Hand-over after the visit to the robot vacuum maker.

They need a drive wheel module for a 4.5 kg robot: one powered wheel with its motor and gearing, free to move up and down, fitted and replaced as one unit. They take 200,000 a year of one hand.

**Fixed by the robot**, in mm from chassis boss A (along toward the wheel / across / up):
- Boss B 22.9 / 1.9 / 0, boss C 37.5 / 48.9 / -4.3. All take 3 mm pan head screws from below.
- Axle at running height 64.7 / 31.5 / 13.3. Wheel diameter 70, tread up to 17 wide.
- The robot's tension spring ends in a wire loop at 5.1 / 18.6 / 41.4 and pulls level toward the wheel with up to 24 N. Design for 30 N.
- A stop in the wheel well sets the running height.
- Board socket: six ways in one row, 1.25 pitch, needing 65 of free lead. It gives 14.4 V at 1 A at most, and 5 V for sensing.

**Targets**
- 0.29 m/s at 0.15 N m on the wheel; 0.6 N m at stall.
- This wheel carries 18 N, and the same sideways at the tread.
- At least 20 mm of drop below running height.
- Distance and direction reported in steps of 0.5 mm or finer.
- At most 120 long and 80 across from running height to full drop, lead excepted. Nothing but the wheel closer than 9 to the floor at running height.
- At most 160 g.
- The robot must roll when pushed with the power off.

**Use**
Dry floors and carpet, with dust and a lot of hair, about an hour a day for three years. Owners push the wheel in and let it snap out.

**Maker**
A plastics moulder with its own assembly benches. Moulds may have two slides at most. Assembly is by hand with arbor presses and screwdrivers, with no glue to cure.

# The design

## What the floor and the spring ask

- Rated thrust is 0.15 / 0.035 = 4.3 N. At stall it is 0.6 / 0.035 = 17 N.
- One wheel turn covers 220 mm, so 0.29 m/s is about 80 rpm.
- The worst loads are 0.6 N m through the gears, 30 N at the spring, 18 N sideways at the tread, and the blow when a pushed-in wheel snaps out.

## Letting the wheel drop

| Choice | Option | Result |
|---|---|---|
| Suspension | Arm on a hinge, gears inside it | Chosen: one round joint, easily kept free |
| | Vertical slide | 17 N of thrust, 35 mm under the axle, loads a 25 mm guide with 24 N on average at each end. At a friction of 0.25 that takes 12 N of the 18 N wheel force |
| Motor | Parallel to the axle, beside the tread | Chosen: 70 mm across |
| | On the gearbox's outer side | Motor and encoder need 43 mm beyond the cover. With boss C on the other side that makes 86 mm; the limit is 80 |
| Gearing | Four spur stages | Chosen: can be driven backward |
| | Worm | Likely to lock when the robot is pushed |

The motor can is 27.7 mm across, so its axis must lie over 35 + 13.9 = 48.9 mm from the axle. The gear train puts it at 51.4 mm, 2.5 mm clear of the tread. The hinge goes just below the motor, 59.8 mm from the axle.

At running height the axle is 57.8 mm along from the hinge and the spring loop is 43.4 mm above it. The spring then presses the wheel down with 24 × 43.4 / 57.8 = 18 N, this wheel's share of the robot.

The arm swings from -2° to 60° and runs at 35°. The last 25° lower the wheel by 26 mm.

## From 4,900 rpm to 80

The stages are 12:38, 14:37, 13:37 and 10:26, together 61.9:1. At 90% a stage, 66% of the torque arrives.

| | Needed | Given |
|---|---|---|
| Rated torque | 0.15 N m | 0.004 × 61.9 × 0.66 = 0.16 N m |
| Stall torque | 0.6 N m | 0.016 × 61.9 × 0.66 = 0.65 N m |
| Speed at 0.15 N m | 0.29 m/s | 6,400 × (1 - 3.7 / 16) = 4,920 rpm at the motor; 4,920 / 61.9 = 79.5 rpm, 0.29 m/s |

Three stages of about 4:1 would need a last wheel of some 40 teeth. The lobe round the axle would grow from 14 to about 20 mm radius, down toward the carpet.

Modules rise from 0.5 to 0.8 with the torque. At stall the last mesh carries 0.6 / 0.0104 = 58 N over 7.4 mm of face. With a form factor of 0.35 the output gear's teeth bear 58 / (7.4 × 0.8 × 0.35) = 28 MPa, and 7 MPa at rated torque; acetal yields at about 65 MPa. Nylon and acetal alternate down the train, so no plastic gear runs on its own kind.

## Holding wheel and arm straight

The 6 mm wheel bush reaches into the hub, so the tread's middle overhangs it by only 9.2 mm. With 15.2 mm to the cover bush, it carries 18 × (1 + 9.2 / 15.2) = 29 N from the weight. 18 N sideways at the tread adds 18 × 35 / 15.2 = 41 N, so the wheel bush sees 70 N, or 2 MPa. The cover bush sees 11 + 41 = 52 N on 3 × 2.5 mm, or 7 MPa.

At running height, 18 N sideways at the floor acts 61 mm from the hinge: 1.1 N m. The barrel bears on two 8.2 mm lands with centres 14.8 mm apart, so this alone puts 74 N on each, or 3 MPa on the 3 mm pin.

The bracket also ends the swing. A saddle catches the folded arm when the module is out of the robot, and a 3.2 mm beam with a gusset catches it when it drops.

## Keeping hair out

A shield on the gearbox body runs 2.5 mm deep inside the hub's mouth with a 0.6 mm gap. A stepped lip closes the housing seam. Neither is watertight.

## Counting distance

An eight-pole magnet on the motor's rear shaft gives 8 edges a channel and turn, 495 per wheel turn, or 0.44 mm each. Two channels give direction. A ring on the wheel at 22 mm radius would need poles 0.28 mm wide for the same count.

## Pieces at 200,000 a year

| Piece | Material | Process | What it asks of the shape |
|---|---|---|---|
| Gearbox body, cover | acetal | injection moulding | draft, even walls, cored posts; the hinge bore lies along the mould's opening |
| Bracket | ABS | injection moulding | two slides for the hinge bores |
| Hub | ABS | injection moulding | cored rim with ribs |
| Tyre | TPE | second shot over the hub | parting between the lug rows |
| First, third gear | PA6, PA6-GF30 | injection moulding | thin webs, gates off the thrust faces |
| Second, output gear | acetal | injection moulding | the same |
| Motor pinion | brass C360 | turned, hobbed | straight teeth, open at both ends |
| Output shaft, hinge pin | steel C10C | cold heading | stepped round forms; journals ground on the shaft |
| Encoder board | FR4 | etched and placed | flat outline |
| Encoder cap | PP | injection moulding | windows over its snap barbs |

Bought: 360-size brushed motor, magnet, hardened 2 mm gear pins, oil-soaked bronze bushes, washers, screws, cable tie, and plug.

## The lead

Six conductors are soldered to the encoder board: two for the motor, two for sensor supply and ground, two for signals. A cable tie holds them to the cap's shelf and the cap snaps onto the motor, which keeps a pull off the solder. About 76 mm hangs free and flexes with the arm.

## Building and replacing it

1. Press the wheel bush and gear pins into the body.
2. Fit pinion, board with lead (soldered to the motor's tabs), magnet and cap to the motor, and tie the lead. Screw the motor on from inside the gearbox; its pinion passes through the 10 mm pilot hole.
3. Insert thrust washer and output shaft with its gear. Press on the wheel while the shaft's tip can still stand on an anvil, then drive the wheel screw.
4. Add the three compound gears and grease, then the cover with its bush and six screws.
5. Set the arm in the bracket and press in the hinge pin.

In service, three screws, the spring loop and the plug free the module.

## Check against the brief

| Target | Verdict |
|---|---|
| 0.29 m/s at 0.15 N m | To be tested: 0.29 m/s by calculation, with no reserve if a stage gives less than 90% |
| 0.6 N m at stall | To be tested: 0.65 N m by calculation, which also rests on 90% a stage |
| 1 A | Met: 0.9 A at stall |
| 18 N down and sideways | The bushes see up to 7 MPa from these loads and take about 10 while turning; the barrel's web, estimated at 18 MPa, to be tested |
| 30 N at the spring | Post about 10 MPa: 30 N × 3 mm / 9.3 mm³; to be tested |
| 20 mm drop | Met: 26 mm |
| 0.5 mm steps | Met: 0.44 mm |
| 120 × 80 mm | Met: about 108 × 70 mm |
| 9 mm over the floor | Met: 10.2 mm under the bracket |
| 70 mm wheel, tread up to 17 mm | Met: 70 mm at mid-tread, 15 mm wide |
| 65 mm of lead | Met: about 76 mm |
| Board socket | Six ways at 1.25 mm fit; ask whether it takes a Molex PicoBlade |
| Places from boss A | Met: B 22.9 / 1.9 / 0, C 37.5 / 48.9 / -4.3, axle 64.7 / 31.5 / 13.3, loop 5.1 / 18.6 / 41.4 |
| Two slides a mould | Met: two, in the bracket |
| Presses and screwdrivers only | Missed: the board needs soldering. Buy the motor with it soldered on, or ask the maker for a soldering bench |
| 160 g | Met by estimate: 135 g, of which the motor is 56 g |
| Rolls when pushed | To be tested |
| Three years, about 1,100 hours | To be tested; the motor's brushes are the likely limit |
| Dust and hair | To be tested |
| Wheel snapping out | Not shown; the drop stop must change, see below |

Weak spots:
- **Drop stop.** The blow is estimated at 0.3 J and puts about 57 MPa in the beam's root; ABS takes about 60 once, and less when owners repeat the blow. This stays open: the beam needs more thickness or a rubber buffer, and the blow must be worked out from the spring's rate, still to be asked for.
- **Gear centres.** Seats must be held within 0.05 mm each way, so core pins are re-cut after the first shots.
- **Hinge play.** The 0.15 mm of play over a 23 mm barrel lets the arm tilt about 0.4° each way. That is 0.6 mm at the tread's far edge, where 15 mm of the allowed 17 leaves 1 mm a side.

design.py (build123d, millimetres) builds the pieces and their assembly, and ends with product, the parts list, where each made piece names the folder of its shop programs. Its other words: bodies: what moves as one, the first standing still; joins: how the copies of a body hold; joints: a tree, each at 0 in the pose drawn; holds_by: the pair that keeps a setting, or hand, or load; flexible: thin and springy; stops: copies that meet at the end of a range; couples: gears, screws, belts and cables; cables: drawn only; order: each copy with the way it comes from, and how far; show: about six seconds of the product at work; stands: false if it is held, hung or bolted down; mounted: what a wall, door or bench holds; part_of: the larger machine; in_place: wound, tied or threaded where it sits; carries: the load of its use; yearly: how many are made in a year; spec: the ratings, loads, sizes and flows of such a product; drives: what moves each axis; tolerances: datums, sizes and fits that matter, by piece. Part 1 of 2:

FILE: design.py
"""Drive wheel module of a robot vacuum: a gearbox arm with motor and wheel, hinged to a chassis bracket."""
import functools
import math

from build123d import *


def polar(radius, angle, centre=(0, 0)):
    return centre[0] + radius * math.cos(math.radians(angle)), centre[1] + radius * math.sin(math.radians(angle))


def lean(height, angle):
    """How far a drafted wall moves over its height."""
    return height * math.tan(math.radians(angle))


# The arm's pieces are drawn about the wheel's axis: z = 0 lies between gearbox and tyre, +z points to the cover.
WALL, DRAFT, RIB_DRAFT, BORE_DRAFT, LEAD_IN, CORNER_R = 1.5, 1, 0.7, 0.6, 0.3, 0.6

# Gear train from the motor down: module, then teeth and profile shift of the pinion and of the wheel
STAGES = [(0.5, (12, 0.3), (38, -0.3)), (0.5, (14, 0.3), (37, -0.3)), (0.6, (13, 0.3), (37, -0.3)), (0.8, (10, 0.4), (26, 0))]
PRESSURE_ANGLE, BACKLASH, DEDENDUM, TIP_ROOM, ROOT_FILLET, GEAR_RIM = 20, 0.14, 1.25, 0.25, 0.38, 2.6  # the last four in modules
CENTRES, STAGE_WAYS = [12.5, 12.75, 15, 14.7], [70.5, 114, 71, 110.5]  # distance and direction from each wheel to its pinion
AXES = [(0, 0)]  # motor, three gear pins, output shaft
for apart, way in zip(CENTRES[::-1], STAGE_WAYS[::-1]):
    AXES.insert(0, polar(apart, way, AXES[0]))
MOTOR_AT, PINS_AT, OUTPUT_AT = AXES[0], AXES[1:4], AXES[4]
WHEEL_LEVELS = [(3.8, 6.8), (7.3, 10.6), (11.1, 14.9), (3, 10.6)]
PINION_ENDS = [11.5, 15.2, 3.2]  # free ends of the compound gears' pinions
SEAT_ROOM_R, SEAT_ROOM_TOP, OUTPUT_HUB = 2.6, 5.5, (4.9, 9.9)  # the first gear is hollow over its pin's seat, the last over the bush
GEAR_WEBS, GEAR_HUBS_R, RECESS_DRAFT = [1.6, 1.6, 1.6, 2], [3.6, 3.6, 3.6, 5.3], 4
GATE_D, GATES, GATE_SIDES = 1, 3, [-1, -1, 1, -1]
GEAR_BORE, END_PLAY, SEAT_POSITION = 2.05, 0.15, 0.1
PIN_D, PIN_LENGTHS, PIN_TOP, PIN_PRESS, PIN_SLIP = 2, [16, 16, 20], 17.5, 1.97, 2.08  # ISO 8734 dowels
PIN_FEET = [PIN_TOP - length for length in PIN_LENGTHS]
PINION_FOOT, PINION_L, PINION_BORE = 3.2, 4.5, 2.3

# Gearbox
LOBE_R = [15.8, 12.2, 12.2, 14.3, 14]  # at the seam, round the five axes
WAIST_R = 3.5
BACK, SEAM, DECK, RAISED, BOSS_TOP = 0.6, 10, 13.8, 17.1, 19.1
FLOOR = BACK + WALL
RAISED_R, EDGE_R, BEAD_W = 8.2, 0.5, 1.2
SIDE_WALL, LIP_H, LIP_W, LIP_PLAY, LIP_GAP_R = 1.9, 1, 0.85, 0.05, 5.4
PIN_BOSS_R, OUTPUT_BOSS_R, BOSS_EDGE_R, PIN_SEAT_R = 3, 4.1, 0.7, 2.1
SCREWS_AT = [(-10.1, 57.6), (7.3, 44), (-15.5, 29.8), (10.1, 18.8), polar(15.4, 182.5), polar(15.4, 2.5)]
EAR_R, EAR_TOP, COLUMN_R = 3.3, 14.8, 2.6
SCREW_SEAT, HEAD_ROOM, SCREW_CLEAR, SCREW_PILOT, PILOT_FOOT = 11.8, 4.7, 2.4, 1.75, 1.7  # for 2.2 x 9.5 screws
SHIELD_R, SHIELD_EDGE_R, SKIRT_H = 22.3, 0.5, 3.6
SPIGOT_R, SPIGOT_HOLE, SPIGOT_LEDGE = 6.6, 7.5, 1
SLEEVE_H, SLEEVE_GAP, SLEEVE_PLAY, PILOT_PLAY = 14, 90, 0.1, 0.08
HOOK_AT, TOE_AT, HOOK_ROOT = (-24.9, 61), (-25.5, 65.2), (123, 180)  # its flanks enter the motor lobe's wall at these angles
HOOK_R, TOE_R, HOOK_T, HOOK_NECK, HOOK_HEAD, HOOK_BLEND = 2.3, 1.4, 2.8, 3, 2, 2
HOOK_CORE = 1.8

# Hinge
HINGE_AT, SWING, RIDE = (18.3, 56.9), (-2, 60), 35  # the robot runs at RIDE
HINGE_D, HINGE_L, HINGE_HEAD_D, HINGE_HEAD_H, HINGE_KNURL_D, HINGE_KNURL_L = 3, 36, 3.8, 1.2, 3.12, 4  # beyond the head
HINGE_BORE, HINGE_LAND, BARREL_R, BARREL_ENDS, BARREL_BLEND = 3.15, 8.2, 3.5, (-7.75, 15.25), 2.2
WEB_CORE, WEB_CORE_AT, WEB_CORE_FLOORS = 1.7, 16.2, (-0.8, 3)  # from the motor's axis
BARREL_MIDDLE = sum(BARREL_ENDS) / 2
LUG_R, LUG_T, LUG_ROOT = 4.8, 3.2, (-30, 25)  # its flanks meet the sleeve at these angles

# Bracket, drawn about the hinge: x along the robot, y as the product's, +z toward the robot's underside
BRACKET_TILT, BRACKET_DRAFT, BRACKET_EDGE_R, HINGE_BOSS_R = 58, 3, 0.9, 3.1
RIM, STRIP_RIM, FRONT_RIM, UNDERSIDE, PLATE_T, BRACKET_WALL = -6, -1.6, -4, 9.5, 2, 1.8
FRONT, CHEEK_END, STRIP_START, WELL_EDGE, TAIL_ROOT, TAIL_END = -12.8, 4.5, 7, 22.4, 26, 35.8
CHEEK_Y, STRIP_Y, TAIL_Y, FAR_Y, FAR_FRONT_Y = -28.3, -26.2, 17.3, 30, 20.5
BEVEL_Y, BEVEL_ANGLE, RAMP_X, RAMP_ANGLE = -15.6, 35, -3.9, 39
INNER_Y, INNER_END, INNER_RIM, FAR_CHEEK_Y, FAR_CHEEK_T, FAR_CHEEK_R = -15.3, 15, -2.6, 7.8, 2.8, 3.8
HINGE_SEAT_Y, HINGE_HOLE, HINGE_HEAD_ROOM, HINGE_TUBE_R = -24.8, 3.07, 4.2, 3.4
MOUNTS = [(-6.9, -23.5, -2), (16, -21.6, -2), (30.6, 25.4, 2.3)]  # x, y and seating height of the chassis screws' bosses
MOUNT_R, MOUNT_SINK, MOUNT_HOLE = 4.1, 5.8, 3.3  # for 3 mm pan head screws
STOP_T, STOP_Y = 1.8, -6
DROP_T, DROP_ENDS, DROP_KNEE, DROP_SLOPE, EYE_T = 3.2, [(17.6, -18.5), (6.4, 10)], -5, 7, 3  # the drop stop's beam
GUSSET_W, GUSSET_SLOPE, GUSSET_SHORT = 4, 45, 0.3  # at the beam's root, ending short of the screw boss's seat

# Wheel, drawn from its near face
TYRE_R, TYRE_W, LUGS, NOTCH_DEPTH, NOTCH_FLOOR, NOTCH_MOUTH, TYRE_EDGE_R = 35, 15, 20, 2.4, 4.6, 6, 0.5
AXLE_HEIGHT, WHEEL_FACE, WHEEL_TURN = TYRE_R, -0.5, 1
HUB_R, HUB_MOUTH_R, HUB_WALL = 29.8, 22.9, 1.6
KEY_H, KEY_W, KEY_GAP, KEYS = 1, 2.4, 4, 10  # rib that the tyre is keyed to
HUB_RIBS, RIM_RIBS, RIB_T, RIB_TOP = 6, 12, 1.25, -5
HUB_BOSS_R, HUB_BOSS_TOP, HUB_SINK, HUB_SEAT, HEX_PRESS = 5.3, -2.8, 7.6, -11.55, 0.02

# Output shaft and its bushes
WHEEL_BUSH, COVER_BUSH = (6, 10, 6), (3, 5, 3)  # ISO 2795: bore, outside (r7), length
WHEEL_BUSH_PRESS, COVER_BUSH_PRESS, BUSH_PLAY, SHAFT_FLOAT = 0.04, 0.02, 0.04, 0.2
WHEEL_BUSH_TOP, COVER_BUSH_FOOT, BUSH_POCKET_R, BUSH_ENTRY = 4.2, 15.1, 3, 1
THRUST_WASHER, WHEEL_WASHER = (6, 12, 0.5), (3.2, 7, 0.5)  # DIN 988; ISO 7089 and DIN 137
SHAFT_END, SHAFT_TIP, HEX_AF, HEX_CHAMFER = -12.1, 17.6, 5, 0.5  # the end stands just proud of the hub's seat, so that the screw tightens on steel
HEX_TOP = WHEEL_FACE + HUB_BOSS_TOP
KNURL_D, KNURL_L, KNURL_PRESS, COLLAR_D, COLLAR_H, NECK_D = 7, 4.8, 0.1, 8.4, 0.6, 4.6
WHEEL_THREAD, THREAD_PITCH, WHEEL_THREAD_L, WHEEL_DRILL_L = 3, 0.5, 6, 7.5

# Limits of the press fits, under and over the drawn diameter: both knurls' crests, then the moulded bores
CREST_BAND, HINGE_HOLE_BAND, OUTPUT_BORE_BAND = (0, 0.06), (-0.05, 0.02), (-0.12, 0)
PIN_SEAT_BAND, WHEEL_BUSH_BAND, COVER_BUSH_BAND = (-0.05, 0.02), (-0.1, 0.03), (-0.09, 0.02)

# Motor: a 360 can, its shaft ordered to length at both ends
MOTOR_D, CAN_L, BELL_D, BELL_L, MOTOR_SHAFT_D, SHAFT_FRONT, SHAFT_REAR = 27.7, 27.1, 26.7, 5.5, 2.3, 7.5, 8.2
MOTOR_BOSS_D, MOTOR_BOSS_H, REAR_BOSS_H, MOTOR_KNURL_D = 10, 2, 2.5, 2.38
MOTOR_THREAD, MOTOR_PITCH, MOTOR_THREAD_L, MOTOR_HOLES, MOTOR_CLEAR, MOTOR_TURN = 2.5, 0.45, 3, 16, 2.8, -4
TAB_R, TAB_W, TAB_T, TAB_L = 9.1, 2.8, 0.4, 5
BELL_NOTCH_W, BELL_NOTCH_DEPTH, BELL_NOTCH_L = 4.4, 0.8, 2.6  # two staking notches in its end cap
MOTOR_REAR = BACK - CAN_L - BELL_L

# Encoder, whose board rests on the motor's plastic rear boss
BOARD_R, BOARD_T, BOARD_HOLE, TONGUE_W, TONGUE_END, TAB_TURN = 11.2, 1.2, 6.4, 7.6, 18, 14
TAB_SLOT, WIRE_HOLE, WIRE_ROWS = (0.8, 3.2), 0.6, (7.4, 9)
MAGNET_D, MAGNET_T, MAGNET_GAP = 14, 2, 2.3
CAP_WALL, CAP_GRIP, CAP_H, CAP_TOP_R, CAP_LEDGE, CAP_PLAY, CAP_FIT = 1, 5, 15, 9.8, 0.8, 0.25, 0.05
CAP_SKIRT = CAP_GRIP + REAR_BOSS_H  # from its rim to the board
BARB_W, BARB_DEPTH, BARB_H, SHELF_T, RIDGE = 4, 0.5, 2, 1.6, 1
TIE_AT, TIE_W, TIE_T, TIE_HEAD = 15.5, 2.5, 1, (3.6, 4.7, 5)

# Lead: x, y and height over the axle of its middle line, and its twist
WIRES, WIRE_D = 6, 1
LEAD = [(-7.4, 33, 88.3, 0), (-12.1, 29.5, 104.9, 8), (-22, 24, 121, 32), (-34, 20.5, 130.5, 60), (-38.3, 20, 131.7, 63)]
PLUG_L, PLUG_W, PLUG_T, PLUG_PITCH = 3.95, 9.25, 3.2, 1.25  # Molex PicoBlade, six ways

UP, DOWN = (Align.CENTER, Align.CENTER, Align.MIN), (Align.CENTER, Align.CENTER, Align.MAX)


def post(at, radius, start, end, draft=DRAFT, mode=Mode.ADD):
    """A round boss or hole along z that has its radius at start and narrows toward end."""
    tip = radius - lean(abs(end - start), draft)
    with Locations((*at, min(start, end))):
        if draft:
            Cone(*((radius, tip) if end > start else (tip, radius)), abs(end - start), align=UP, mode=mode)
        else:
            Cylinder(radius, abs(end - start), align=UP, mode=mode)


def bore(at, diameter, mouth, end, lead_in=LEAD_IN):
    """A straight hole along z with a chamfer at its mouth."""
    post(at, diameter / 2, mouth, end, 0, Mode.SUBTRACT)
    if lead_in:
        post(at, diameter / 2 + lead_in, mouth, mouth + math.copysign(lead_in, end - mouth), 45, Mode.SUBTRACT)


def cove(at, radius, z, within=None, size=CORNER_R):
    """The blend at the foot of a round boss, all round or within the outline that the boss stands on."""
    with BuildPart(mode=Mode.PRIVATE) as blend:
        with BuildSketch(Plane.XZ) as section:
            Polygon((0, z), (radius + size, z), (radius + size, z + size), (0, z + size), align=None)
            with Locations((radius + size, z + size)):
                Circle(size + lean(size, 3 * DRAFT), mode=Mode.SUBTRACT)
        add(Pos(at) * revolve(section.sketch, Axis.Z, mode=Mode.PRIVATE))
        if within:
            drafted(within, z, z + size, 0, Mode.INTERSECT)
    add(blend.part)


def drafted(sketch, start, end, draft=DRAFT, mode=Mode.ADD):
    """An extrusion along z that has the sketch's outline at start and narrows toward end."""
    prism = extrude(sketch, abs(end - start), dir=(0, 0, 1), taper=draft, mode=Mode.PRIVATE)
    add(Pos(0, 0, start) * (prism if end > start else prism.mirror(Plane.XY)), mode=mode)


def pocket(sketch, mouth, floor):
    """A drafted hollow along z with rounded corners at its floor."""
    with BuildPart(mode=Mode.PRIVATE) as room:
        drafted(sketch, mouth, floor)
        fillet(room.faces().sort_by(Axis.Z)[0 if floor < mouth else -1].edges(), CORNER_R)
    add(room.part, mode=Mode.SUBTRACT)


def bearing(start, end):
    return math.degrees(math.atan2(end[1] - start[1], end[0] - start[0]))


def lobes(circles, inset, waist=WAIST_R):
    """Round lobes (centre, radius), listed anticlockwise, that run into each other through blended waists."""
    waists = []
    for (a, ra), (b, rb) in zip(circles, circles[1:] + circles[:1]):
        ra, rb, apart = ra + waist, rb + waist, math.dist(a, b)
        waists.append(polar(ra, bearing(a, b) - math.degrees(math.acos((ra ** 2 + apart ** 2 - rb ** 2) / (2 * ra * apart))), a))
    with BuildSketch() as outline:
        with BuildLine():
            for k, (centre, radius) in enumerate(circles):
                start, end = bearing(centre, waists[k - 1]), bearing(centre, waists[k])
                lobe = ThreePointArc(*(polar(radius - inset, start + (end - start) % 360 * f, centre) for f in (0, 0.5, 1)))
                TangentArc(lobe @ 1, polar(waist + inset, bearing(waists[k], circles[(k + 1) % len(circles)][0]), waists[k]), tangent=lobe % 1)
        make_face()
    return outline.sketch


def case_outline(inset=0):
    return lobes([(AXES[k], LOBE_R[k]) for k in (4, 3, 2, 0, 1, 3)], inset)


def raised_outline(inset=0):
    return lobes([(AXES[3], LOBE_R[3] + LIP_PLAY), (AXES[2], RAISED_R)], inset)


def tangent(point, centre, radius, side):
    """Where a line from the point touches the circle."""
    return polar(radius, bearing(centre, point) + side * math.degrees(math.acos(radius / math.dist(point, centre))), centre)


def finger(left, right, centre, radius):
    """A tapered arm from two root points to a round end; left and right as seen from that end."""
    a, b = tangent(left, centre, radius, 1), tangent(right, centre, radius, -1)
    with BuildSketch() as outline:
        with BuildLine():
            side = Polyline(b, right, left, a)
            TangentArc(a, b, tangent=side % 1)
        make_face()
    return outline.sketch


def hook_arm():
    return finger(*(polar(LOBE_R[0] - SIDE_WALL / 2, angle, MOTOR_AT) for angle in HOOK_ROOT), HOOK_AT, HOOK_R)


def blended_hook_arm():
    """Both flanks run out into the motor lobe."""
    with BuildSketch() as outline:
        with Locations(MOTOR_AT):
            Circle(LOBE_R[0])
        add(hook_arm())
        fillet([v for v in outline.vertices() if v.X < MOTOR_AT[0] and math.isclose(math.dist((v.X, v.Y), MOTOR_AT), LOBE_R[0], abs_tol=0.01)], HOOK_BLEND)
    return outline.sketch


def hook_head():
    way = bearing(HOOK_AT, TOE_AT)
    flank = math.degrees(math.acos((HOOK_R - TOE_R) / math.dist(HOOK_AT, TOE_AT)))
    with BuildSketch() as outline:
        with BuildLine():
            heel = ThreePointArc(*(polar(HOOK_R, way + a, HOOK_AT) for a in (flank, 180, -flank)))
            toe = ThreePointArc(*(polar(TOE_R, way + a, TOE_AT) for a in (-flank, 0, flank)))
            Line(heel @ 1, toe @ 0)
            Line(toe @ 1, heel @ 0)
        make_face()
    return outline.sketch


HINGE_WAY = bearing(MOTOR_AT, HINGE_AT)
HINGE_REACH = math.dist(HINGE_AT, MOTOR_AT)
BODY_FLARE = lean(SEAM - BACK, DRAFT)
MOTOR_SCREWS_AT = [polar(MOTOR_HOLES / 2, MOTOR_TURN + a, MOTOR_AT) for a in (0, 180)]
GEAR_SPANS = [(SEAT_ROOM_TOP, PINION_ENDS[0]), (WHEEL_LEVELS[1][0], PINION_ENDS[1]), (PINION_ENDS[2], WHEEL_LEVELS[2][1]), OUTPUT_HUB]  # of the four bores
WHEEL_BUSH_FOOT = WHEEL_BUSH_TOP - WHEEL_BUSH[2]
SLEEVE_R = MOTOR_D / 2 + SLEEVE_PLAY


def tub_footprint():
    with BuildSketch() as outline:
        add(case_outline(-BODY_FLARE))
        with Locations(SCREWS_AT):
            Circle(COLUMN_R + BODY_FLARE)
    return outline.sketch


def make_gearbox_body():
    with BuildPart() as body:
        # Shield with its labyrinth skirt, which runs inside the hub's rim
        post(OUTPUT_AT, SHIELD_R, BACK, BACK - SKIRT_H)
        fillet(body.edges().filter_by(GeomType.CIRCLE).sort_by(Axis.Z)[-1], SHIELD_EDGE_R)
        post(OUTPUT_AT, SHIELD_R - WALL, BACK - SKIRT_H, BACK - WALL, mode=Mode.SUBTRACT)
        with BuildSketch() as under_floor:
            add(case_outline(SIDE_WALL))
            Circle(SHIELD_R - WALL - SHIELD_EDGE_R, mode=Mode.INTERSECT)
        drafted(under_floor.sketch, BACK - WALL, BACK, 0, Mode.SUBTRACT)
        with BuildSketch() as under_tub:
            add(tub_footprint())
            Circle(SHIELD_R, mode=Mode.INTERSECT)
            Circle(SHIELD_R - SHIELD_EDGE_R - LEAD_IN, mode=Mode.SUBTRACT)
        drafted(under_tub.sketch, BACK - SHIELD_EDGE_R, BACK, 0)

        # Spring hook: arm, post and a head whose toe keeps the loop on; the post is cored from behind
        neck = BACK + HOOK_T + HOOK_NECK
        drafted(blended_hook_arm(), BACK, BACK + HOOK_T, 0)
        drafted(hook_head() & hook_arm(), BACK + HOOK_T, neck, 0)
        drafted(hook_head(), neck, neck + HOOK_HEAD, 8 * DRAFT)
        fillet(body.faces().sort_by(Axis.Z)[-1].edges(), EDGE_R)
        cove(HOOK_AT, HOOK_R, BACK + HOOK_T, hook_arm(), HOOK_BLEND / 2)
        post(HOOK_AT, HOOK_CORE / 2, BACK, neck, mode=Mode.SUBTRACT)

        # Sleeve round the motor, open toward the tyre; the hinge's barrel is webbed to the tub over its whole height and to the sleeve as far as the barrel reaches
        post(MOTOR_AT, LOBE_R[0] + BODY_FLARE, BACK, BACK - SLEEVE_H)
        drafted(finger(*(polar(SLEEVE_R, HINGE_WAY + a, MOTOR_AT) for a in LUG_ROOT), HINGE_AT, LUG_R), BACK, BACK - LUG_T)
        web = lobes([(MOTOR_AT, LOBE_R[0]), (HINGE_AT, BARREL_R)], 0, BARREL_BLEND)
        for end in (BARREL_ENDS[0], SEAM):
            drafted(web, BACK, end)
        post(HINGE_AT, BARREL_R - BODY_FLARE, SEAM, BARREL_ENDS[1], 2 * DRAFT)
        cove(HINGE_AT, BARREL_R - BODY_FLARE, SEAM, lobes([(MOTOR_AT, LOBE_R[0]), (HINGE_AT, BARREL_R)], BODY_FLARE + LIP_PLAY, BARREL_BLEND))
        post(MOTOR_AT, SLEEVE_R + lean(SLEEVE_H, RIB_DRAFT), BACK - SLEEVE_H, BACK, RIB_DRAFT, Mode.SUBTRACT)
        with BuildSketch() as gap:
            Polygon(MOTOR_AT, *(polar(LOBE_R[0] + 2 * WALL, 270 + a * SLEEVE_GAP / 2, MOTOR_AT) for a in (-1, 0, 1)), align=None)
        drafted(gap.sketch, BACK - SLEEVE_H, BACK, mode=Mode.SUBTRACT)

        # Tub with a lip that sets the cover
        drafted(case_outline(-BODY_FLARE), BACK, SEAM)
        drafted(case_outline(SIDE_WALL - LIP_W), SEAM, SEAM + LIP_H, 0)
        pocket(case_outline(SIDE_WALL), SEAM + LIP_H, FLOOR)

        # Screw columns; the two in the motor lobe are joined to its wall
        with BuildSketch() as webs:
            for at in SCREWS_AT[:2]:
                with Locations(Pos(at) * Rot(0, 0, bearing(MOTOR_AT, at))):
                    Rectangle(LOBE_R[0] - WALL + LEAD_IN - math.dist(at, MOTOR_AT), 2 * COLUMN_R - LEAD_IN, align=(Align.MIN, Align.CENTER))
        drafted(webs.sketch, FLOOR, SEAM)
        for at in SCREWS_AT:
            post(at, COLUMN_R + BODY_FLARE, BACK, SEAM)
            post(at, LIP_GAP_R, SEAM, SEAM + LIP_H, 0, Mode.SUBTRACT)
            post(at, SCREW_PILOT / 2, SEAM, PILOT_FOOT, BORE_DRAFT, Mode.SUBTRACT)
            post(at, SCREW_CLEAR / 2, SEAM, SEAM - 2 * LEAD_IN, 45, Mode.SUBTRACT)

        # Seats of the gear pins; the third one's lies behind the floor, inside the wheel
        post(PINS_AT[2], PIN_SEAT_R + BODY_FLARE, BACK, PIN_FEET[2] - SPIGOT_LEDGE)
        for at, foot, (seat, _) in zip(PINS_AT, PIN_FEET, GEAR_SPANS):
            post(at, PIN_SEAT_R + BODY_FLARE, FLOOR, seat - END_PLAY)
            bore(at, PIN_PRESS, seat - END_PLAY, foot)

        # Spigot for the wheel bush
        post(OUTPUT_AT, SPIGOT_R, BACK, WHEEL_BUSH_FOOT - SPIGOT_LEDGE)
        post(OUTPUT_AT, SPIGOT_R, FLOOR, WHEEL_BUSH_TOP - LEAD_IN)
        bore(OUTPUT_AT, WHEEL_BUSH[1] - WHEEL_BUSH_PRESS, WHEEL_BUSH_TOP - LEAD_IN, WHEEL_BUSH_FOOT)
        post(OUTPUT_AT, (WHEEL_BUSH[1] - WHEEL_BUSH_PRESS) / 2 + lean(BUSH_ENTRY, 2 * DRAFT), WHEEL_BUSH_TOP, WHEEL_BUSH_TOP - BUSH_ENTRY, 2 * DRAFT, Mode.SUBTRACT)
        bore(OUTPUT_AT, SPIGOT_HOLE, WHEEL_BUSH_FOOT, WHEEL_BUSH_FOOT - SPIGOT_LEDGE, 0)

        # Pilot and screw holes of the 360 motor's face
        bore(MOTOR_AT, MOTOR_BOSS_D + PILOT_PLAY, BACK, FLOOR)
        for at in MOTOR_SCREWS_AT:
            bore(at, MOTOR_CLEAR, BACK, FLOOR, 0)

        # The barrel's web is cored from both ends
        for mouth, floor in zip((BACK - SLEEVE_H, SEAM + CORNER_R), WEB_CORE_FLOORS):
            post(polar(WEB_CORE_AT, HINGE_WAY, MOTOR_AT), WEB_CORE / 2, mouth, floor, BORE_DRAFT, Mode.SUBTRACT)

        # Hinge bore: a straight land at each end bears on the pin; only the tips of its two core pins taper
        for end in BARREL_ENDS:
            land = end + math.copysign(HINGE_LAND, BARREL_MIDDLE - end)
            bore(HINGE_AT, HINGE_BORE, end, land)
            post(HINGE_AT, HINGE_BORE / 2, land, BARREL_MIDDLE, BORE_DRAFT, Mode.SUBTRACT)
    return body.part


def deck(outline, top):
    with BuildPart() as block:
        drafted(outline, SEAM, top)
        fillet(block.faces().sort_by(Axis.Z)[-1].edges(), EDGE_R)
    return block.part


def make_gearbox_cover():
    with BuildPart() as cover:
        # Lower deck with a bead round its edge, and the raised one over the third wheel and the second pinion
        add(deck(case_outline(), EAR_TOP - END_PLAY))
        drafted(case_outline(BEAD_W), EAR_TOP, DECK, 5 * DRAFT, Mode.SUBTRACT)
        add(deck(raised_outline(), RAISED))

        # Closed bosses over the four shafts
        for at, radius in zip(AXES[1:], [PIN_BOSS_R] * 3 + [OUTPUT_BOSS_R]):
            post(at, radius + lean(BOSS_TOP - DECK, 2 * DRAFT), DECK - WALL, BOSS_TOP, 2 * DRAFT)
        fillet([e for face in cover.faces().group_by(Axis.Z)[-1] for e in face.edges()], BOSS_EDGE_R)
        for at, radius, foot in zip(AXES[1:], [PIN_BOSS_R] * 3 + [OUTPUT_BOSS_R], (DECK, RAISED, RAISED, DECK)):
            cove(at, radius + lean(BOSS_TOP - foot - WALL, 2 * DRAFT), foot)

        # Room for the gears, and the rebate for the body's lip
        pocket(case_outline(SIDE_WALL), SEAM, DECK - WALL)
        pocket(raised_outline(WALL), SEAM, RAISED - WALL)
        drafted(case_outline(SIDE_WALL - LIP_W - LIP_PLAY), SEAM, SEAM + LIP_H + END_PLAY, 0, Mode.SUBTRACT)

        # Screw ears with sunk seats
        for at in SCREWS_AT:
            post(at, EAR_R, SEAM, EAR_TOP)
            post(at, HEAD_ROOM / 2, RAISED, SCREW_SEAT, mode=Mode.SUBTRACT)
            bore(at, SCREW_CLEAR, SEAM, SCREW_SEAT, 0)

        # Thrust rings and holes for the gear pins, seat of the cover bush
        for at, (_, top), roof in zip(PINS_AT, GEAR_SPANS, (DECK, RAISED, RAISED)):
            post(at, PIN_SEAT_R, roof - WALL, top + END_PLAY)
            bore(at, PIN_SLIP, top + END_PLAY, PIN_TOP + LEAD_IN)
        post(OUTPUT_AT, BUSH_POCKET_R, SEAM, RAISED - WALL, RIB_DRAFT, Mode.SUBTRACT)
        bore(OUTPUT_AT, COVER_BUSH[1] - COVER_BUSH_PRESS, RAISED - WALL, COVER_BUSH_FOOT + COVER_BUSH[2])
    return cover.part


def bracket_form(plan, inset):
    """The bracket's drafted block with its side bevel and front ramp, or the room inside it."""
    top = UNDERSIDE - (PLATE_T if inset else 0)
    with BuildPart() as form:
        with BuildSketch() as outline:
            Polygon(*plan, align=None)
        drafted(outline.sketch, RIM, top, BRACKET_DRAFT)
        bevel, ramp = math.radians(BEVEL_ANGLE), math.radians(RAMP_ANGLE)
        split(bisect_by=Plane((0, BEVEL_Y, UNDERSIDE), z_dir=(0, -math.sin(bevel), math.cos(bevel))).offset(-inset), keep=Keep.BOTTOM)
        split(bisect_by=Plane((RAMP_X, 0, UNDERSIDE), z_dir=(-math.sin(ramp), 0, math.cos(ramp))).offset(-inset), keep=Keep.BOTTOM)
    return form.part


@functools.cache
def bracket_block():
    """Its edges are rounded but for the rim, the far side and the end at the wheel."""
    with BuildPart() as block:
        add(bracket_form([(FRONT, CHEEK_Y), (CHEEK_END, CHEEK_Y), (STRIP_START, STRIP_Y), (WELL_EDGE, STRIP_Y), (WELL_EDGE, TAIL_Y),
                          (TAIL_END, TAIL_Y), (TAIL_END, FAR_Y), (TAIL_ROOT, FAR_Y), (FRONT, FAR_FRONT_Y)], 0))
        fillet([e for e in block.edges() if e.center().Z > RIM + LEAD_IN and e.center().X < WELL_EDGE - PLATE_T and e.center().Y < TAIL_Y], BRACKET_EDGE_R)
    return block.part


def rib(x0, x1, y0, y1, rim):
    """A drafted wall that stands inward from the bracket's plate; the sizes hold at its root."""
    with BuildSketch() as root:
        with Locations(((x0 + x1) / 2, (y0 + y1) / 2)):
            Rectangle(x1 - x0, y1 - y0)
    drafted(root.sketch, UNDERSIDE - PLATE_T / 2, rim)


def lobe_at(swing):
    """x and z of the motor lobe's centre in the bracket."""
    return polar(HINGE_REACH, HINGE_WAY + 180 + BRACKET_TILT + swing)


def make_bracket():
    wall, clear = BRACKET_WALL, 3 * BRACKET_WALL
    with BuildPart() as bracket:
        # Shell: plate, side bevel, front ramp and their walls; the cheek stands higher than the rest
        add(bracket_block())
        add(bracket_form([(FRONT + wall, CHEEK_Y + wall), (CHEEK_END - wall / 2, CHEEK_Y + wall), (STRIP_START - wall / 2, STRIP_Y + wall),
                          (TAIL_END + clear, STRIP_Y + wall), (TAIL_END + clear, FAR_Y + clear), (FRONT + wall, FAR_Y + clear)], wall), mode=Mode.SUBTRACT)
        with Locations((CHEEK_END, 0, STRIP_RIM)):
            Box(TAIL_END, 4 * FAR_Y, clear, align=(Align.MIN, Align.CENTER, Align.MAX), mode=Mode.SUBTRACT)
        with Locations((FRONT + clear, CHEEK_Y + wall + LEAD_IN, FRONT_RIM)):
            Box(2 * clear, 4 * FAR_Y, clear, align=(Align.MAX, Align.MIN, Align.MAX), mode=Mode.SUBTRACT)

        # Inner wall and far cheek, between which the arm's barrel swings
        rib(FRONT, INNER_END, INNER_Y - wall, INNER_Y, INNER_RIM)
        rib(-FAR_CHEEK_R, FAR_CHEEK_R, INNER_Y - EYE_T, INNER_Y, -FAR_CHEEK_R)
        with BuildPart(mode=Mode.PRIVATE) as cheek:
            rib(-clear - wall, 2 * clear, FAR_CHEEK_Y, FAR_CHEEK_Y + FAR_CHEEK_T, RIM)
            extrude(Plane.XZ * finger((-clear, UNDERSIDE), (2 * clear, UNDERSIDE), (0, 0), FAR_CHEEK_R), FAR_Y, dir=(0, 1, 0), mode=Mode.INTERSECT)
        add(cheek.part)

        # A saddle meets the motor lobe when the arm is folded
        (fold_x, fold_z), (_, drop_z) = map(lobe_at, SWING)
        rib(FRONT, fold_x, STOP_Y, STOP_Y + STOP_T, RIM)
        with Locations(Pos(fold_x, STOP_Y, fold_z) * Rot(90, 0, 0)):
            Cylinder(LOBE_R[0] + lean(SEAM + STOP_Y + STOP_T, DRAFT), 4 * STOP_T, mode=Mode.SUBTRACT)
        rib(fold_x - STOP_T, fold_x, INNER_Y - wall / 2, STOP_Y + STOP_T / 2, INNER_RIM)

        # The dropped arm strikes a straight beam from a screw boss to the far cheek; past its knee the beam gives way to the lug
        struck = drop_z + LOBE_R[0] + lean(SEAM + DROP_KNEE, DRAFT)
        with BuildPart(mode=Mode.PRIVATE) as beam:
            with BuildSketch() as root:
                with Locations(Pos(DROP_ENDS[0]) * Rot(0, 0, bearing(*DROP_ENDS))):
                    Rectangle(math.dist(*DROP_ENDS), DROP_T, align=(Align.MIN, Align.CENTER))
            drafted(root.sketch, UNDERSIDE - PLATE_T / 2, struck)
            split(bisect_by=Plane((0, DROP_KNEE, struck), z_dir=(0, -lean(1, DROP_SLOPE), 1)))
        add(beam.part)

        # A gusset ties the beam's root to that boss and to the inner wall
        boss_x, boss_y, boss_seat = MOUNTS[1]
        with BuildPart(mode=Mode.PRIVATE) as gusset:
            rib(boss_x - GUSSET_W / 2, boss_x + GUSSET_W / 2, boss_y, INNER_Y, boss_seat + GUSSET_SHORT)
            split(bisect_by=Plane((0, INNER_Y, struck), z_dir=(0, -lean(1, GUSSET_SLOPE), 1)))
        add(gusset.part)

        # Bosses for the chassis screws and the hinge pin
        for x, y, seat in MOUNTS:
            post((x, y), MOUNT_R + lean(UNDERSIDE - seat, DRAFT), UNDERSIDE, seat)
        extrude(Plane.XZ.offset(-CHEEK_Y) * finger((-HINGE_TUBE_R - LEAD_IN, UNDERSIDE), (HINGE_TUBE_R + LEAD_IN, UNDERSIDE), (0, 0), HINGE_TUBE_R),
                HINGE_SEAT_Y + HINGE_KNURL_L - CHEEK_Y, dir=(0, 1, 0))
        add(bracket_block(), mode=Mode.INTERSECT)
        with BuildSketch(Plane.XZ.offset(-CHEEK_Y - lean(HINGE_BOSS_R - RIM, BRACKET_DRAFT))) as boss:  # round the pin's head the cheek stands out of the bevel
            Circle(HINGE_BOSS_R)
        extrude(boss.sketch, CHEEK_Y - HINGE_SEAT_Y - wall / 2)
        add(bracket_sinks(), mode=Mode.SUBTRACT)
        add(hinge_holes(), mode=Mode.SUBTRACT)
    return bracket.part


def bracket_sinks():
    with BuildPart() as sinks:
        for x, y, seat in MOUNTS:
            post((x, y), MOUNT_SINK / 2 + lean(UNDERSIDE - seat - BRACKET_WALL, RIB_DRAFT), UNDERSIDE, seat + BRACKET_WALL, RIB_DRAFT)
            post((x, y), MOUNT_HOLE / 2, seat + BRACKET_WALL, seat, 0)
    return sinks.part


def hinge_holes():
    with BuildPart() as holes:
        with BuildSketch(Plane.XY):
            Polygon((0, CHEEK_Y), (HINGE_HEAD_ROOM / 2, CHEEK_Y), (HINGE_HEAD_ROOM / 2, HINGE_SEAT_Y), (HINGE_HOLE / 2 + LEAD_IN / 2, HINGE_SEAT_Y),
                    (HINGE_HOLE / 2, HINGE_SEAT_Y + LEAD_IN), (HINGE_HOLE / 2, FAR_CHEEK_Y + FAR_CHEEK_T), (0, FAR_CHEEK_Y + FAR_CHEEK_T), align=None)
        revolve(axis=Axis.Y)
    return holes.part


def hinge_pin_profile():
    r, knurl, head = HINGE_D / 2, HINGE_KNURL_D / 2, HINGE_HEAD_D / 2
    return [(0, -HINGE_L), (r - 1.5 * LEAD_IN, -HINGE_L), (r, -HINGE_L + 3 * LEAD_IN), (r, -HINGE_KNURL_L - LEAD_IN), (knurl, -HINGE_KNURL_L), (knurl, 0),
            (head, 0), (head, HINGE_HEAD_H - LEAD_IN), (head - LEAD_IN, HINGE_HEAD_H), (0, HINGE_HEAD_H)]


def make_hinge_pin():
    with BuildPart() as pin:
        with BuildSketch(Plane.XZ):
            Polygon(*hinge_pin_profile(), align=None)
        revolve(axis=Axis.Z)
    return pin.part


def key_rib():
    """The interrupted rib round the hub's middle."""
    with BuildSketch(Plane.XY.offset(-TYRE_W / 2)) as ring:
        Circle(HUB_R + KEY_H)
        Circle(HUB_R - HUB_WALL / 2, mode=Mode.SUBTRACT)
        with PolarLocations(HUB_R, KEYS, 180 / KEYS):
            Rectangle(4 * HUB_WALL, KEY_GAP, mode=Mode.SUBTRACT)
    return ring.sketch


def hub_drum():
    """The face that hub and tyre share."""
    with BuildPart() as drum:
        for side in (0, -TYRE_W):
            post(OUTPUT_AT, HUB_R + lean(TYRE_W / 2, DRAFT), -TYRE_W / 2, side)
        extrude(key_rib(), KEY_W / 2, both=True)
    return drum.part


def hexagon(across_flats):
    with BuildSketch() as outline:
        RegularPolygon(across_flats / 2, 6, major_radius=False)
    return outline.sketch


@functools.cache
def make_hub():
    web, slope = HUB_WALL - TYRE_W, lean(TYRE_W - HUB_WALL, DRAFT)
    with BuildPart() as hub:
        # A cup that the shield closes, inside a rim that is cored from the far side
        add(hub_drum())
        with BuildSketch() as mouth:
            Circle(HUB_MOUTH_R)
        pocket(mouth.sketch, 0, web)
        with BuildSketch(Plane.XZ) as groove:
            Polygon((HUB_MOUTH_R + HUB_WALL - slope, -TYRE_W), (HUB_R - HUB_WALL + slope, -TYRE_W), (HUB_R - HUB_WALL, -HUB_WALL), (HUB_MOUTH_R + HUB_WALL, -HUB_WALL), align=None)
            fillet(groove.vertices().group_by(Axis.Y)[-1], CORNER_R)
        revolve(groove.sketch, Axis.Z, mode=Mode.SUBTRACT)

        # Ribs in rim and cup
        with BuildSketch() as rim_ribs:
            with PolarLocations((HUB_R + HUB_MOUTH_R) / 2, RIM_RIBS):
                Rectangle(HUB_R - HUB_MOUTH_R - HUB_WALL, RIB_T)
        drafted(rim_ribs.sketch, -HUB_WALL, web, RIB_DRAFT)
        with BuildSketch() as cup_ribs:
            with PolarLocations((HUB_MOUTH_R + HUB_BOSS_R) / 2, HUB_RIBS):
                Rectangle(HUB_MOUTH_R - HUB_BOSS_R + HUB_WALL, RIB_T)
        drafted(cup_ribs.sketch, web, RIB_TOP, RIB_DRAFT)

        # Boss with the hexagon socket, which has no draft and grips over its whole length, and the wheel screw's sink
        post(OUTPUT_AT, HUB_BOSS_R, web, HUB_BOSS_TOP)
        drafted(hexagon(HEX_AF - HEX_PRESS), HUB_SEAT, HUB_BOSS_TOP, 0, Mode.SUBTRACT)
        post(OUTPUT_AT, HUB_SINK / 2, -TYRE_W, HUB_SEAT, mode=Mode.SUBTRACT)
    return hub.part


def make_tyre():
    floor = TYRE_R - NOTCH_DEPTH
    with BuildPart() as tyre:
        for side in (0, -TYRE_W):
            post(OUTPUT_AT, TYRE_R, -TYRE_W / 2, side)
        rims = tyre.edges().filter_by(GeomType.CIRCLE).sort_by(Axis.Z)
        fillet([rims[0], rims[-1]], TYRE_EDGE_R)

        # Two rows of lugs, half a pitch apart
        for side, start in ((0, 0), (-TYRE_W, 180 / LUGS)):
            with BuildSketch() as notches:
                with PolarLocations(floor, LUGS, start):
                    Polygon((0, -NOTCH_FLOOR / 2), (2 * NOTCH_DEPTH, NOTCH_FLOOR / 2 - NOTCH_MOUTH), (2 * NOTCH_DEPTH, NOTCH_MOUTH - NOTCH_FLOOR / 2), (0, NOTCH_FLOOR / 2), align=None)
            drafted(notches.sketch, side, -TYRE_W / 2, mode=Mode.SUBTRACT)
        add(hub_drum(), mode=Mode.SUBTRACT)
    return tyre.part


PINION, WHEEL = 1, 2  # places in a stage


def root_radius(stage, gear):
    teeth, shift = STAGES[stage][gear]
    return STAGES[stage][0] * (teeth / 2 - DEDENDUM + shift)


def tip_radius(stage, gear):
    return CENTRES[stage] - root_radius(stage, PINION if gear == WHEEL else WHEEL) - TIP_ROOM * STAGES[stage][0]


def toothing(stage, gear, z):
    """An involute spur gear's outline with filleted roots, and a tooth on +x."""
    module, (teeth, shift), angle = STAGES[stage][0], STAGES[stage][gear], math.radians(PRESSURE_ANGLE)
    pitch, root, tip, blend = module * teeth / 2, root_radius(stage, gear), tip_radius(stage, gear), ROOT_FILLET * module
    base = pitch * math.cos(angle)
    involute = lambda a: math.tan(a) - a
    thick = module * (math.pi / 2 + 2 * shift * math.tan(angle)) - BACKLASH / 2
    half = lambda r: math.degrees(thick / (2 * pitch) + involute(angle) - involute(math.acos(min(base / r, 1))))

    # The fillet leaves the flank at the radius form, on the involute or on the radial line under it, and meets the root circle at the angle foot
    if root + blend > math.hypot(base, blend):
        form, foot = math.hypot(base, math.sqrt((root + blend) ** 2 - base ** 2) - blend), half(root + blend) + math.degrees(blend / base)
    else:
        form, foot = math.sqrt((root + blend) ** 2 - blend ** 2), half(base) + math.degrees(math.asin(blend / (root + blend)))
    radii = [form + (tip - form) * k / 5 for k in range(6)]
    with BuildSketch(Plane.XY.offset(z)) as outline:
        with BuildLine(mode=Mode.PRIVATE) as tooth:
            for side in (-1, 1):
                Spline([polar(r, side * half(r)) for r in radii])
                RadiusArc(polar(root, side * foot), polar(form, side * half(form)), -side * blend)
            ThreePointArc(*(polar(tip, side * half(tip)) for side in (-1, 0, 1)))
            ThreePointArc(*(polar(root, a) for a in (foot, 180 / teeth, 360 / teeth - foot)))
        make_face([edge.rotate(Axis.Z, 360 * k / teeth) for k in range(teeth) for edge in tooth.edges()])
    return outline.sketch


def wheel_recess(stage):
    """Inner radius, outer radius and depth of the recess in each face of a wheel."""
    foot, top = WHEEL_LEVELS[stage]
    return GEAR_HUBS_R[stage], root_radius(stage, WHEEL) - GEAR_RIM * STAGES[stage][0], (top - foot - GEAR_WEBS[stage]) / 2


def gate_places(stage):
    """A compound gear is gated in its sunk web and the output gear on its rim, clear of the thrust faces."""
    hub, rim, _ = wheel_recess(stage)
    radius = (hub + rim) / 2 if stage < len(PINS_AT) else (rim + root_radius(stage, WHEEL)) / 2
    return [polar(radius, 360 * k / GATES) for k in range(GATES)]


def gear_wheel(stage):
    """The large wheel of a stage, cored on both sides to a web."""
    (foot, top), (hub, rim, depth) = WHEEL_LEVELS[stage], wheel_recess(stage)
    extrude(toothing(stage, WHEEL, foot), top - foot)
    for face, floor in ((foot, foot + depth), (top, top - depth)):
        with BuildSketch(Plane.XZ) as recess:
            Polygon((hub, face), (rim, face), (rim - lean(depth, RECESS_DRAFT), floor), (hub + lean(depth, RECESS_DRAFT), floor), align=None)
            fillet([v for v in recess.vertices() if math.isclose(v.Y, floor)], CORNER_R / 2)
        revolve(recess.sketch, Axis.Z, mode=Mode.SUBTRACT)


def compound_gear(stage):
    """The wheel of one stage and the pinion of the next, on one gear pin."""
    middle = sum(WHEEL_LEVELS[stage]) / 2
    with BuildPart() as gear:
        gear_wheel(stage)
        extrude(toothing(stage + 1, PINION, middle), PINION_ENDS[stage] - middle)
        if stage == 0:
            post((0, 0), SEAT_ROOM_R, WHEEL_LEVELS[0][0], SEAT_ROOM_TOP, mode=Mode.SUBTRACT)
        if stage == 2:  # a shroud backs the teeth of the last pinion
            post((0, 0), tip_radius(3, PINION) + LEAD_IN, middle, WHEEL_LEVELS[2][0])
        for at in gate_places(stage):  # the gates' stubs end within the recess
            post(at, GATE_D / 2, middle, WHEEL_LEVELS[stage][GATE_SIDES[stage] > 0], 0)
        for end in GEAR_SPANS[stage]:
            bore((0, 0), GEAR_BORE, end, sum(GEAR_SPANS[stage]) / 2)
    return gear.part


def make_first_gear():
    return compound_gear(0)


def make_second_gear():
    return compound_gear(1)


def make_third_gear():
    return compound_gear(2)


def make_output_gear():
    with BuildPart() as gear:
        gear_wheel(3)
        for face, end in zip(WHEEL_LEVELS[3], OUTPUT_HUB):
            post((0, 0), GEAR_HUBS_R[3] + LEAD_IN, face, end, 0, Mode.SUBTRACT)
            bore((0, 0), KNURL_D - KNURL_PRESS, end, sum(OUTPUT_HUB) / 2)
    return gear.part


def make_motor_pinion():
    with BuildPart() as pinion:
        extrude(toothing(0, PINION, 0), PINION_L)
        bore((0, 0), PINION_BORE, PINION_L, 0)
    return pinion.part


def output_shaft_profile(stock=0):
    """From the hexagon's chamfer up: its corners, shoulder, journal, knurl, collar, neck and the small journal; stock is left for grinding."""
    big, small = (WHEEL_BUSH[0] - BUSH_PLAY) / 2 + stock, (COVER_BUSH[0] - BUSH_PLAY) / 2 + stock
    corner, collar, shoulder = HEX_AF / math.sqrt(3), OUTPUT_HUB[1], COVER_BUSH_FOOT - SHAFT_FLOAT
    return [(0, SHAFT_END), (corner - HEX_CHAMFER, SHAFT_END), (corner, SHAFT_END + HEX_CHAMFER), (corner, HEX_TOP), (big, HEX_TOP),
            (big, collar - KNURL_L), (KNURL_D / 2, collar - KNURL_L + LEAD_IN), (KNURL_D / 2, collar),
            (COLLAR_D / 2, collar), (COLLAR_D / 2, collar + COLLAR_H), (NECK_D / 2, collar + COLLAR_H), (NECK_D / 2, shoulder), (small, shoulder),
            (small, SHAFT_TIP - LEAD_IN), (small - LEAD_IN, SHAFT_TIP), (0, SHAFT_TIP)]


def make_output_shaft():
    with BuildPart() as shaft:
        with BuildSketch(Plane.XZ):
            Polygon(*output_shaft_profile(), align=None)
        revolve(axis=Axis.Z)
        with BuildSketch() as flats:
            Circle(WHEEL_BUSH[0])
            add(hexagon(HEX_AF), mode=Mode.SUBTRACT)
        drafted(flats.sketch, SHAFT_END, HEX_TOP, 0, Mode.SUBTRACT)
        bore((0, 0), WHEEL_THREAD, SHAFT_END, SHAFT_END + WHEEL_THREAD_L, 0)
        bore((0, 0), WHEEL_THREAD - THREAD_PITCH, SHAFT_END, SHAFT_END + WHEEL_DRILL_L, 0)
    return shaft.part


WIRE_PADS = [((k - (WIRES - 1) / 2) * WIRE_D, WIRE_ROWS[k % 2]) for k in range(WIRES)]


def make_encoder_board():
    with BuildPart() as board:
        with BuildSketch() as outline:
            Circle(BOARD_R)
            Rectangle(TONGUE_W, TONGUE_END, align=(Align.CENTER, Align.MIN))
            Circle(BOARD_HOLE / 2, mode=Mode.SUBTRACT)
            with PolarLocations(TAB_R, 2, TAB_TURN):
                SlotOverall(TAB_SLOT[1], TAB_SLOT[0], rotation=90, mode=Mode.SUBTRACT)
            with Locations(WIRE_PADS):
                Circle(WIRE_HOLE / 2, mode=Mode.SUBTRACT)
        extrude(amount=BOARD_T)
    return board.part


CAP_SHELF = CAP_SKIRT + BOARD_T + WIRE_D


def cap_outside():
    skirt, step, outer = BELL_D / 2 + CAP_FIT + CAP_WALL, CAP_GRIP + CAP_WALL, BOARD_R + CAP_PLAY + CAP_WALL
    return [(0, 0), (skirt + lean(step, DRAFT), 0), (skirt, step), (outer + lean(CAP_SHELF - step, DRAFT), step), (outer, CAP_SHELF), (CAP_TOP_R, CAP_H), (0, CAP_H)]


def cap_notch():
    """The way out for the board's tongue and the lead."""
    with BuildPart() as notch:
        with BuildSketch():
            Rectangle(TONGUE_W + 2 * (CAP_PLAY + lean(CAP_SHELF, 3 * DRAFT)), TONGUE_END + RIDGE, align=(Align.CENTER, Align.MIN))
        extrude(amount=CAP_SHELF, taper=3 * DRAFT)
    return notch.part


def cap_windows():
    """Over the barbs, whose catching faces are moulded through them."""
    height = CAP_GRIP + CAP_WALL - BARB_H
    flare = lean(height, 3 * DRAFT)
    with BuildPart() as windows:
        with BuildSketch() as mouths:
            with PolarLocations(BELL_D / 2 - BARB_DEPTH - flare, 2, TAB_TURN):
                Rectangle(BARB_W, BARB_W + 2 * flare, align=(Align.MIN, Align.CENTER))
        drafted(mouths.sketch, BARB_H + height, BARB_H, 3 * DRAFT)
    return windows.part


def make_encoder_cap():
    """It seats on the motor's end cap and snaps into its notches. Its ledge holds the board down, and the lead is tied to its shelf."""
    grip, inner, ledge = BELL_D / 2 + CAP_FIT, BOARD_R + CAP_PLAY, CAP_SKIRT + BOARD_T + CAP_FIT
    with BuildPart() as cap:
        with BuildSketch(Plane.XZ):
            Polygon(*cap_outside(), align=None)
        revolve(axis=Axis.Z)

        # Shelf over the lead, with a ridge that keeps the tie on
        with Locations((0, 0, CAP_SHELF)):
            Box(TONGUE_W, TONGUE_END, SHELF_T, align=(Align.CENTER, Align.MIN, Align.MIN))
        with Locations((0, TONGUE_END, CAP_SHELF + SHELF_T)):
            Box(TONGUE_W, RIDGE, RIDGE, align=(Align.CENTER, Align.MAX, Align.MIN))

        # Room for the motor's end, the board and the magnet
        with BuildSketch(Plane.XZ):
            Polygon((0, 0), (grip + LEAD_IN, 0), (grip + lean(CAP_GRIP, BORE_DRAFT), LEAD_IN), (grip, CAP_GRIP), (inner + CAP_PLAY, CAP_GRIP), (inner, ledge),
                    (inner - CAP_LEDGE, ledge), (CAP_TOP_R - CAP_LEDGE, CAP_H - CAP_WALL), (0, CAP_H - CAP_WALL), align=None)
        revolve(axis=Axis.Z, mode=Mode.SUBTRACT)
        add(cap_notch(), mode=Mode.SUBTRACT)

        # Two barbs with ramps
        tip = BELL_D / 2 - BARB_DEPTH
        for turn in (TAB_TURN, TAB_TURN + 180):
            with BuildSketch(Plane.XZ.rotated((0, 0, turn))):
                Polygon((grip + LEAD_IN, 0), (grip + LEAD_IN, BARB_H), (tip, BARB_H), (tip, BARB_H - BARB_DEPTH), align=None)
            extrude(amount=BARB_W / 2, both=True)
        add(cap_windows(), mode=Mode.SUBTRACT)
    return cap.part


# Bought pieces
def make_motor():
    with BuildPart() as motor:
        post((0, 0), MOTOR_D / 2, 0, -CAN_L, 0)
        fillet(motor.faces().sort_by(Axis.Z)[-1].edges(), 0.9)
        post((0, 0), BELL_D / 2, -CAN_L, -CAN_L - BELL_L, 0)
        with BuildSketch(Plane.XY.offset(-CAN_L)):
            with PolarLocations(BELL_D / 2, 2):
                Rectangle(2 * BELL_NOTCH_DEPTH, BELL_NOTCH_W)
        extrude(amount=-BELL_NOTCH_L, mode=Mode.SUBTRACT)
        post((0, 0), MOTOR_BOSS_D / 2, 0, MOTOR_BOSS_H, 0)
        post((0, 0), MOTOR_BOSS_D / 2, -CAN_L - BELL_L, -CAN_L - BELL_L - REAR_BOSS_H, 0)
        with BuildSketch(Plane.XY.offset(-CAN_L - BELL_L)):
            with PolarLocations(TAB_R, 2):
                Rectangle(TAB_T, TAB_W)
        extrude(amount=-TAB_L)
        bore((0, 0), MOTOR_SHAFT_D + 0.04, MOTOR_BOSS_H, -CAN_L - BELL_L - REAR_BOSS_H, 0)
        for x in (-MOTOR_HOLES / 2, MOTOR_HOLES / 2):
            bore((x, 0), MOTOR_THREAD, 0, -MOTOR_THREAD_L, 0)
    return motor.part


def rod(diameter, start, end):
    with BuildPart() as pin:
        post((0, 0), diameter / 2, start, end, 0)
        chamfer(pin.edges().filter_by(GeomType.CIRCLE), diameter / 10)
    return pin.part


def ring(inside, outside, length, edge=0):
    with BuildPart() as part:
        Cylinder(outside / 2, length, align=UP)
        Cylinder(inside / 2, length, align=UP, mode=Mode.SUBTRACT)
        if edge:
            chamfer(part.edges().filter_by(GeomType.CIRCLE), edge)
    return part.part


def pan_screw(diameter, length, head, height, point):
    with BuildPart() as screw:
        Cylinder(head / 2, height, align=UP)
        fillet(screw.faces().sort_by(Axis.Z)[-1].edges(), height / 2)
        post((0, 0), diameter / 2, 0, point - length, 0)
        post((0, 0), diameter / 2, point - length, -length, 27)
        with BuildSketch(Plane.XZ):  # cross recess
            Polygon((-0.3 * head, height), (-0.1 * head, 0.4 * height), (0.1 * head, 0.4 * height), (0.3 * head, height), align=None)
        wing = extrude(amount=0.07 * head, both=True, mode=Mode.SUBTRACT)
        add(wing.rotate(Axis.Z, 90), mode=Mode.SUBTRACT)
    return screw.part


def make_motor_shaft():
    with BuildPart() as shaft:
        add(rod(MOTOR_SHAFT_D, SHAFT_FRONT, -CAN_L - BELL_L - SHAFT_REAR))
        add(rod(MOTOR_KNURL_D, PINION_FOOT - BACK, PINION_FOOT - BACK + PINION_L))
    return shaft.part


def make_gear_pin():
    return rod(PIN_D, 0, PIN_LENGTHS[0])


def make_long_gear_pin():
    return rod(PIN_D, 0, PIN_LENGTHS[2])


def make_wheel_bush():
    return ring(*WHEEL_BUSH, 0.2)


def make_cover_bush():
    return ring(*COVER_BUSH, 0.2)


def make_thrust_washer():
    return ring(*THRUST_WASHER)


def make_wheel_washer():
    return ring(*WHEEL_WASHER)


def make_wave_washer():
    return ring(*WHEEL_WASHER)

def make_strain_relief():
    """A cable tie, drawn round the board's tongue, the lead and the cap's shelf."""
    with BuildPart() as tie:
        with BuildSketch(Plane.XZ):
            bundle = Rectangle(TONGUE_W, BOARD_T + WIRE_D + SHELF_T, align=(Align.CENTER, Align.MIN))
            offset(amount=TIE_T)
            add(bundle, mode=Mode.SUBTRACT)
        extrude(amount=TIE_W / 2, both=True)
        with Locations((TONGUE_W / 2, 0, 0)):
            Box(*TIE_HEAD, align=(Align.MIN, Align.CENTER, Align.MIN))
    return tie.part


def make_encoder_magnet():
    return ring(MOTOR_SHAFT_D - 0.03, MAGNET_D, MAGNET_T)


def make_cover_screw():
    return pan_screw(2.2, 9.5, 4.2, 1.8, 1.8)


def make_motor_screw():
    return pan_screw(MOTOR_THREAD, 4, 5, 2.1, 0.3)


def make_wheel_screw():
    return pan_screw(WHEEL_THREAD, 6, 5.6, 2.4, 0.36)


def make_plug():
    """Its wires enter at z = 0, in a row along x."""
    with BuildPart() as plug:
        Box(PLUG_W, PLUG_T, PLUG_L, align=UP)
        with Locations((0, PLUG_T / 2, PLUG_L)):  # the step that keys it
            Box(PLUG_W, PLUG_T / 4, PLUG_L * 0.7, align=(Align.CENTER, Align.MAX, Align.MAX), mode=Mode.SUBTRACT)
        with Locations((0, 0, PLUG_L)):
            with GridLocations(PLUG_PITCH, 0, WIRES, 1):
                Box(WIRE_D / 2, WIRE_D, PLUG_L / 2, align=DOWN, mode=Mode.SUBTRACT)
    return plug.part


# Places
ARM = Pos(0, 0, AXLE_HEIGHT) * Rot(90, 0, 0)
FLIP = Rot(0, 180, 0)


def on_arm(at, z=0, turn=0):
    return ARM * Pos(*at, z) * Rot(0, 0, turn)


def spot(at, z=0):
    return list(on_arm(at, z).position)


TURNS = [WHEEL_TURN]  # of the five shafts, so that each tooth stands in a gap
for (_, (small, _), (large, _)), way in zip(STAGES[::-1], STAGE_WAYS[::-1]):
    TURNS.insert(0, way + 180 + (180 - large * (TURNS[0] - way)) / small)
BOARD_PLACE = on_arm(MOTOR_AT, MOTOR_REAR - REAR_BOSS_H, MOTOR_TURN + TAB_TURN) * FLIP


def lead_frames():
    """Across (x) and along (z) the flat lead, from the strain relief to the plug."""
    start = Plane(BOARD_PLACE * Pos(0, TONGUE_END + WIRE_D, BOARD_T + WIRE_D / 2) * Rot(-90, 0, 0))
    points = [start.origin, *(Vector(x, y, z + AXLE_HEIGHT) for x, y, z, _ in LEAD)]
    frames = [start]
    for k, (*_, twist) in enumerate(LEAD, 1):
        along = ((points[k] - points[k - 1]).normalized() + (points[min(k + 1, len(LEAD))] - points[min(k, len(LEAD) - 1)]).normalized()).normalized()
        frames.append(Plane(points[k], along.cross(Vector(0, 1, 0)).rotate(Axis((0, 0, 0), along), twist), along))
    return frames


LEAD_FRAMES = lead_frames()

if __name__ == "__main__":
    cover_screw, motor_screw, gear_pin = make_cover_screw(), make_motor_screw(), make_gear_pin()
    assembly = Compound(children=[
        Pos(spot(HINGE_AT)) * Rot(0, BRACKET_TILT, 0) * make_bracket(),  # Bracket-1
        on_arm(HINGE_AT, -HINGE_SEAT_Y) * make_hinge_pin(),  # Hinge pin-1
        ARM * make_gearbox_body(),  # Gearbox body-1
        ARM * make_gearbox_cover(),  # Gearbox cover-1
        *[on_arm(at, SCREW_SEAT, 25 * k) * cover_screw for k, at in enumerate(SCREWS_AT)],  # Cover screw
        *[on_arm(PINS_AT[k], PIN_FEET[k]) * gear_pin for k in range(2)],  # Gear pin
        on_arm(PINS_AT[2], PIN_FEET[2]) * make_long_gear_pin(),  # Long gear pin-1
        on_arm(OUTPUT_AT, WHEEL_BUSH_FOOT) * make_wheel_bush(),  # Wheel bush-1
        on_arm(OUTPUT_AT, COVER_BUSH_FOOT) * make_cover_bush(),  # Cover bush-1
        on_arm(MOTOR_AT, BACK, MOTOR_TURN) * make_motor(),  # Motor-1
        on_arm(MOTOR_AT, BACK) * make_motor_shaft(),  # Motor shaft-1
        *[on_arm(at, FLOOR) * motor_screw for at in MOTOR_SCREWS_AT],  # Motor screw
        on_arm(MOTOR_AT, PINION_FOOT + PINION_L, TURNS[0]) * FLIP * make_motor_pinion(),  # Motor pinion-1
        on_arm(AXES[1], 0, TURNS[1]) * make_first_gear(),  # First gear-1
        on_arm(AXES[2], 0, TURNS[2]) * make_second_gear(),  # Second gear-1
        on_arm(AXES[3], 0, TURNS[3]) * make_third_gear(),  # Third gear-1
        on_arm(OUTPUT_AT, 0, WHEEL_TURN) * make_output_gear(),  # Output gear-1
        on_arm(OUTPUT_AT, 0, WHEEL_TURN) * make_output_shaft(),  # Output shaft-1
        on_arm(OUTPUT_AT, WHEEL_BUSH_TOP) * make_thrust_washer(),  # Thrust washer-1
        on_arm(OUTPUT_AT, WHEEL_FACE, WHEEL_TURN) * make_hub(),  # Hub-1
        on_arm(OUTPUT_AT, WHEEL_FACE, WHEEL_TURN) * make_tyre(),  # Tyre-1
        on_arm(OUTPUT_AT, SHAFT_END) * FLIP * make_wheel_washer(),  # Wheel washer-1
        on_arm(OUTPUT_AT, SHAFT_END - WHEEL_WASHER[2]) * FLIP * make_wave_washer(),  # Wave washer-1
        on_arm(OUTPUT_AT, SHAFT_END - 2 * WHEEL_WASHER[2]) * FLIP * make_wheel_screw(),  # Wheel screw-1
        BOARD_PLACE * make_encoder_board(),  # Encoder board-1
        BOARD_PLACE * Pos(0, 0, BOARD_T + MAGNET_GAP) * make_encoder_magnet(),  # Encoder magnet-1
        BOARD_PLACE * Pos(0, 0, -CAP_SKIRT) * make_encoder_cap(),  # Encoder cap-1
        BOARD_PLACE * Pos(0, TIE_AT) * make_strain_relief(),  # Strain relief-1
        LEAD_FRAMES[-1].location * make_plug(),  # Plug-1
    ])


def made(folder, material, finish):
    return {"folder": folder, "material": material, "finish": finish}


def conductor(k):
    x, y = WIRE_PADS[k]
    pad = (BOARD_PLACE * Pos(x, y, BOARD_T + WIRE_D / 2)).position
    across = [x] * len(LEAD) + [x * PLUG_PITCH / WIRE_D]  # the conductors are parted to enter the plug
    return {"d": WIRE_D, "finish": "#262626 plastic",
            "through": [["arm", list(pad), list(LEAD_FRAMES[0].z_dir)],
                        *(["arm", list(f.from_local_coords((side, 0, 0))), list(f.z_dir)] for f, side in zip(LEAD_FRAMES, across))]}


MOTOR_NAME = "brushed DC motor 360, knurled front and plain rear shaft, 14.4 V, 6400 rpm, rated 0.004 N m, stall 0.016 N m at 0.9 A"
ACROSS = [0, -1, 0]
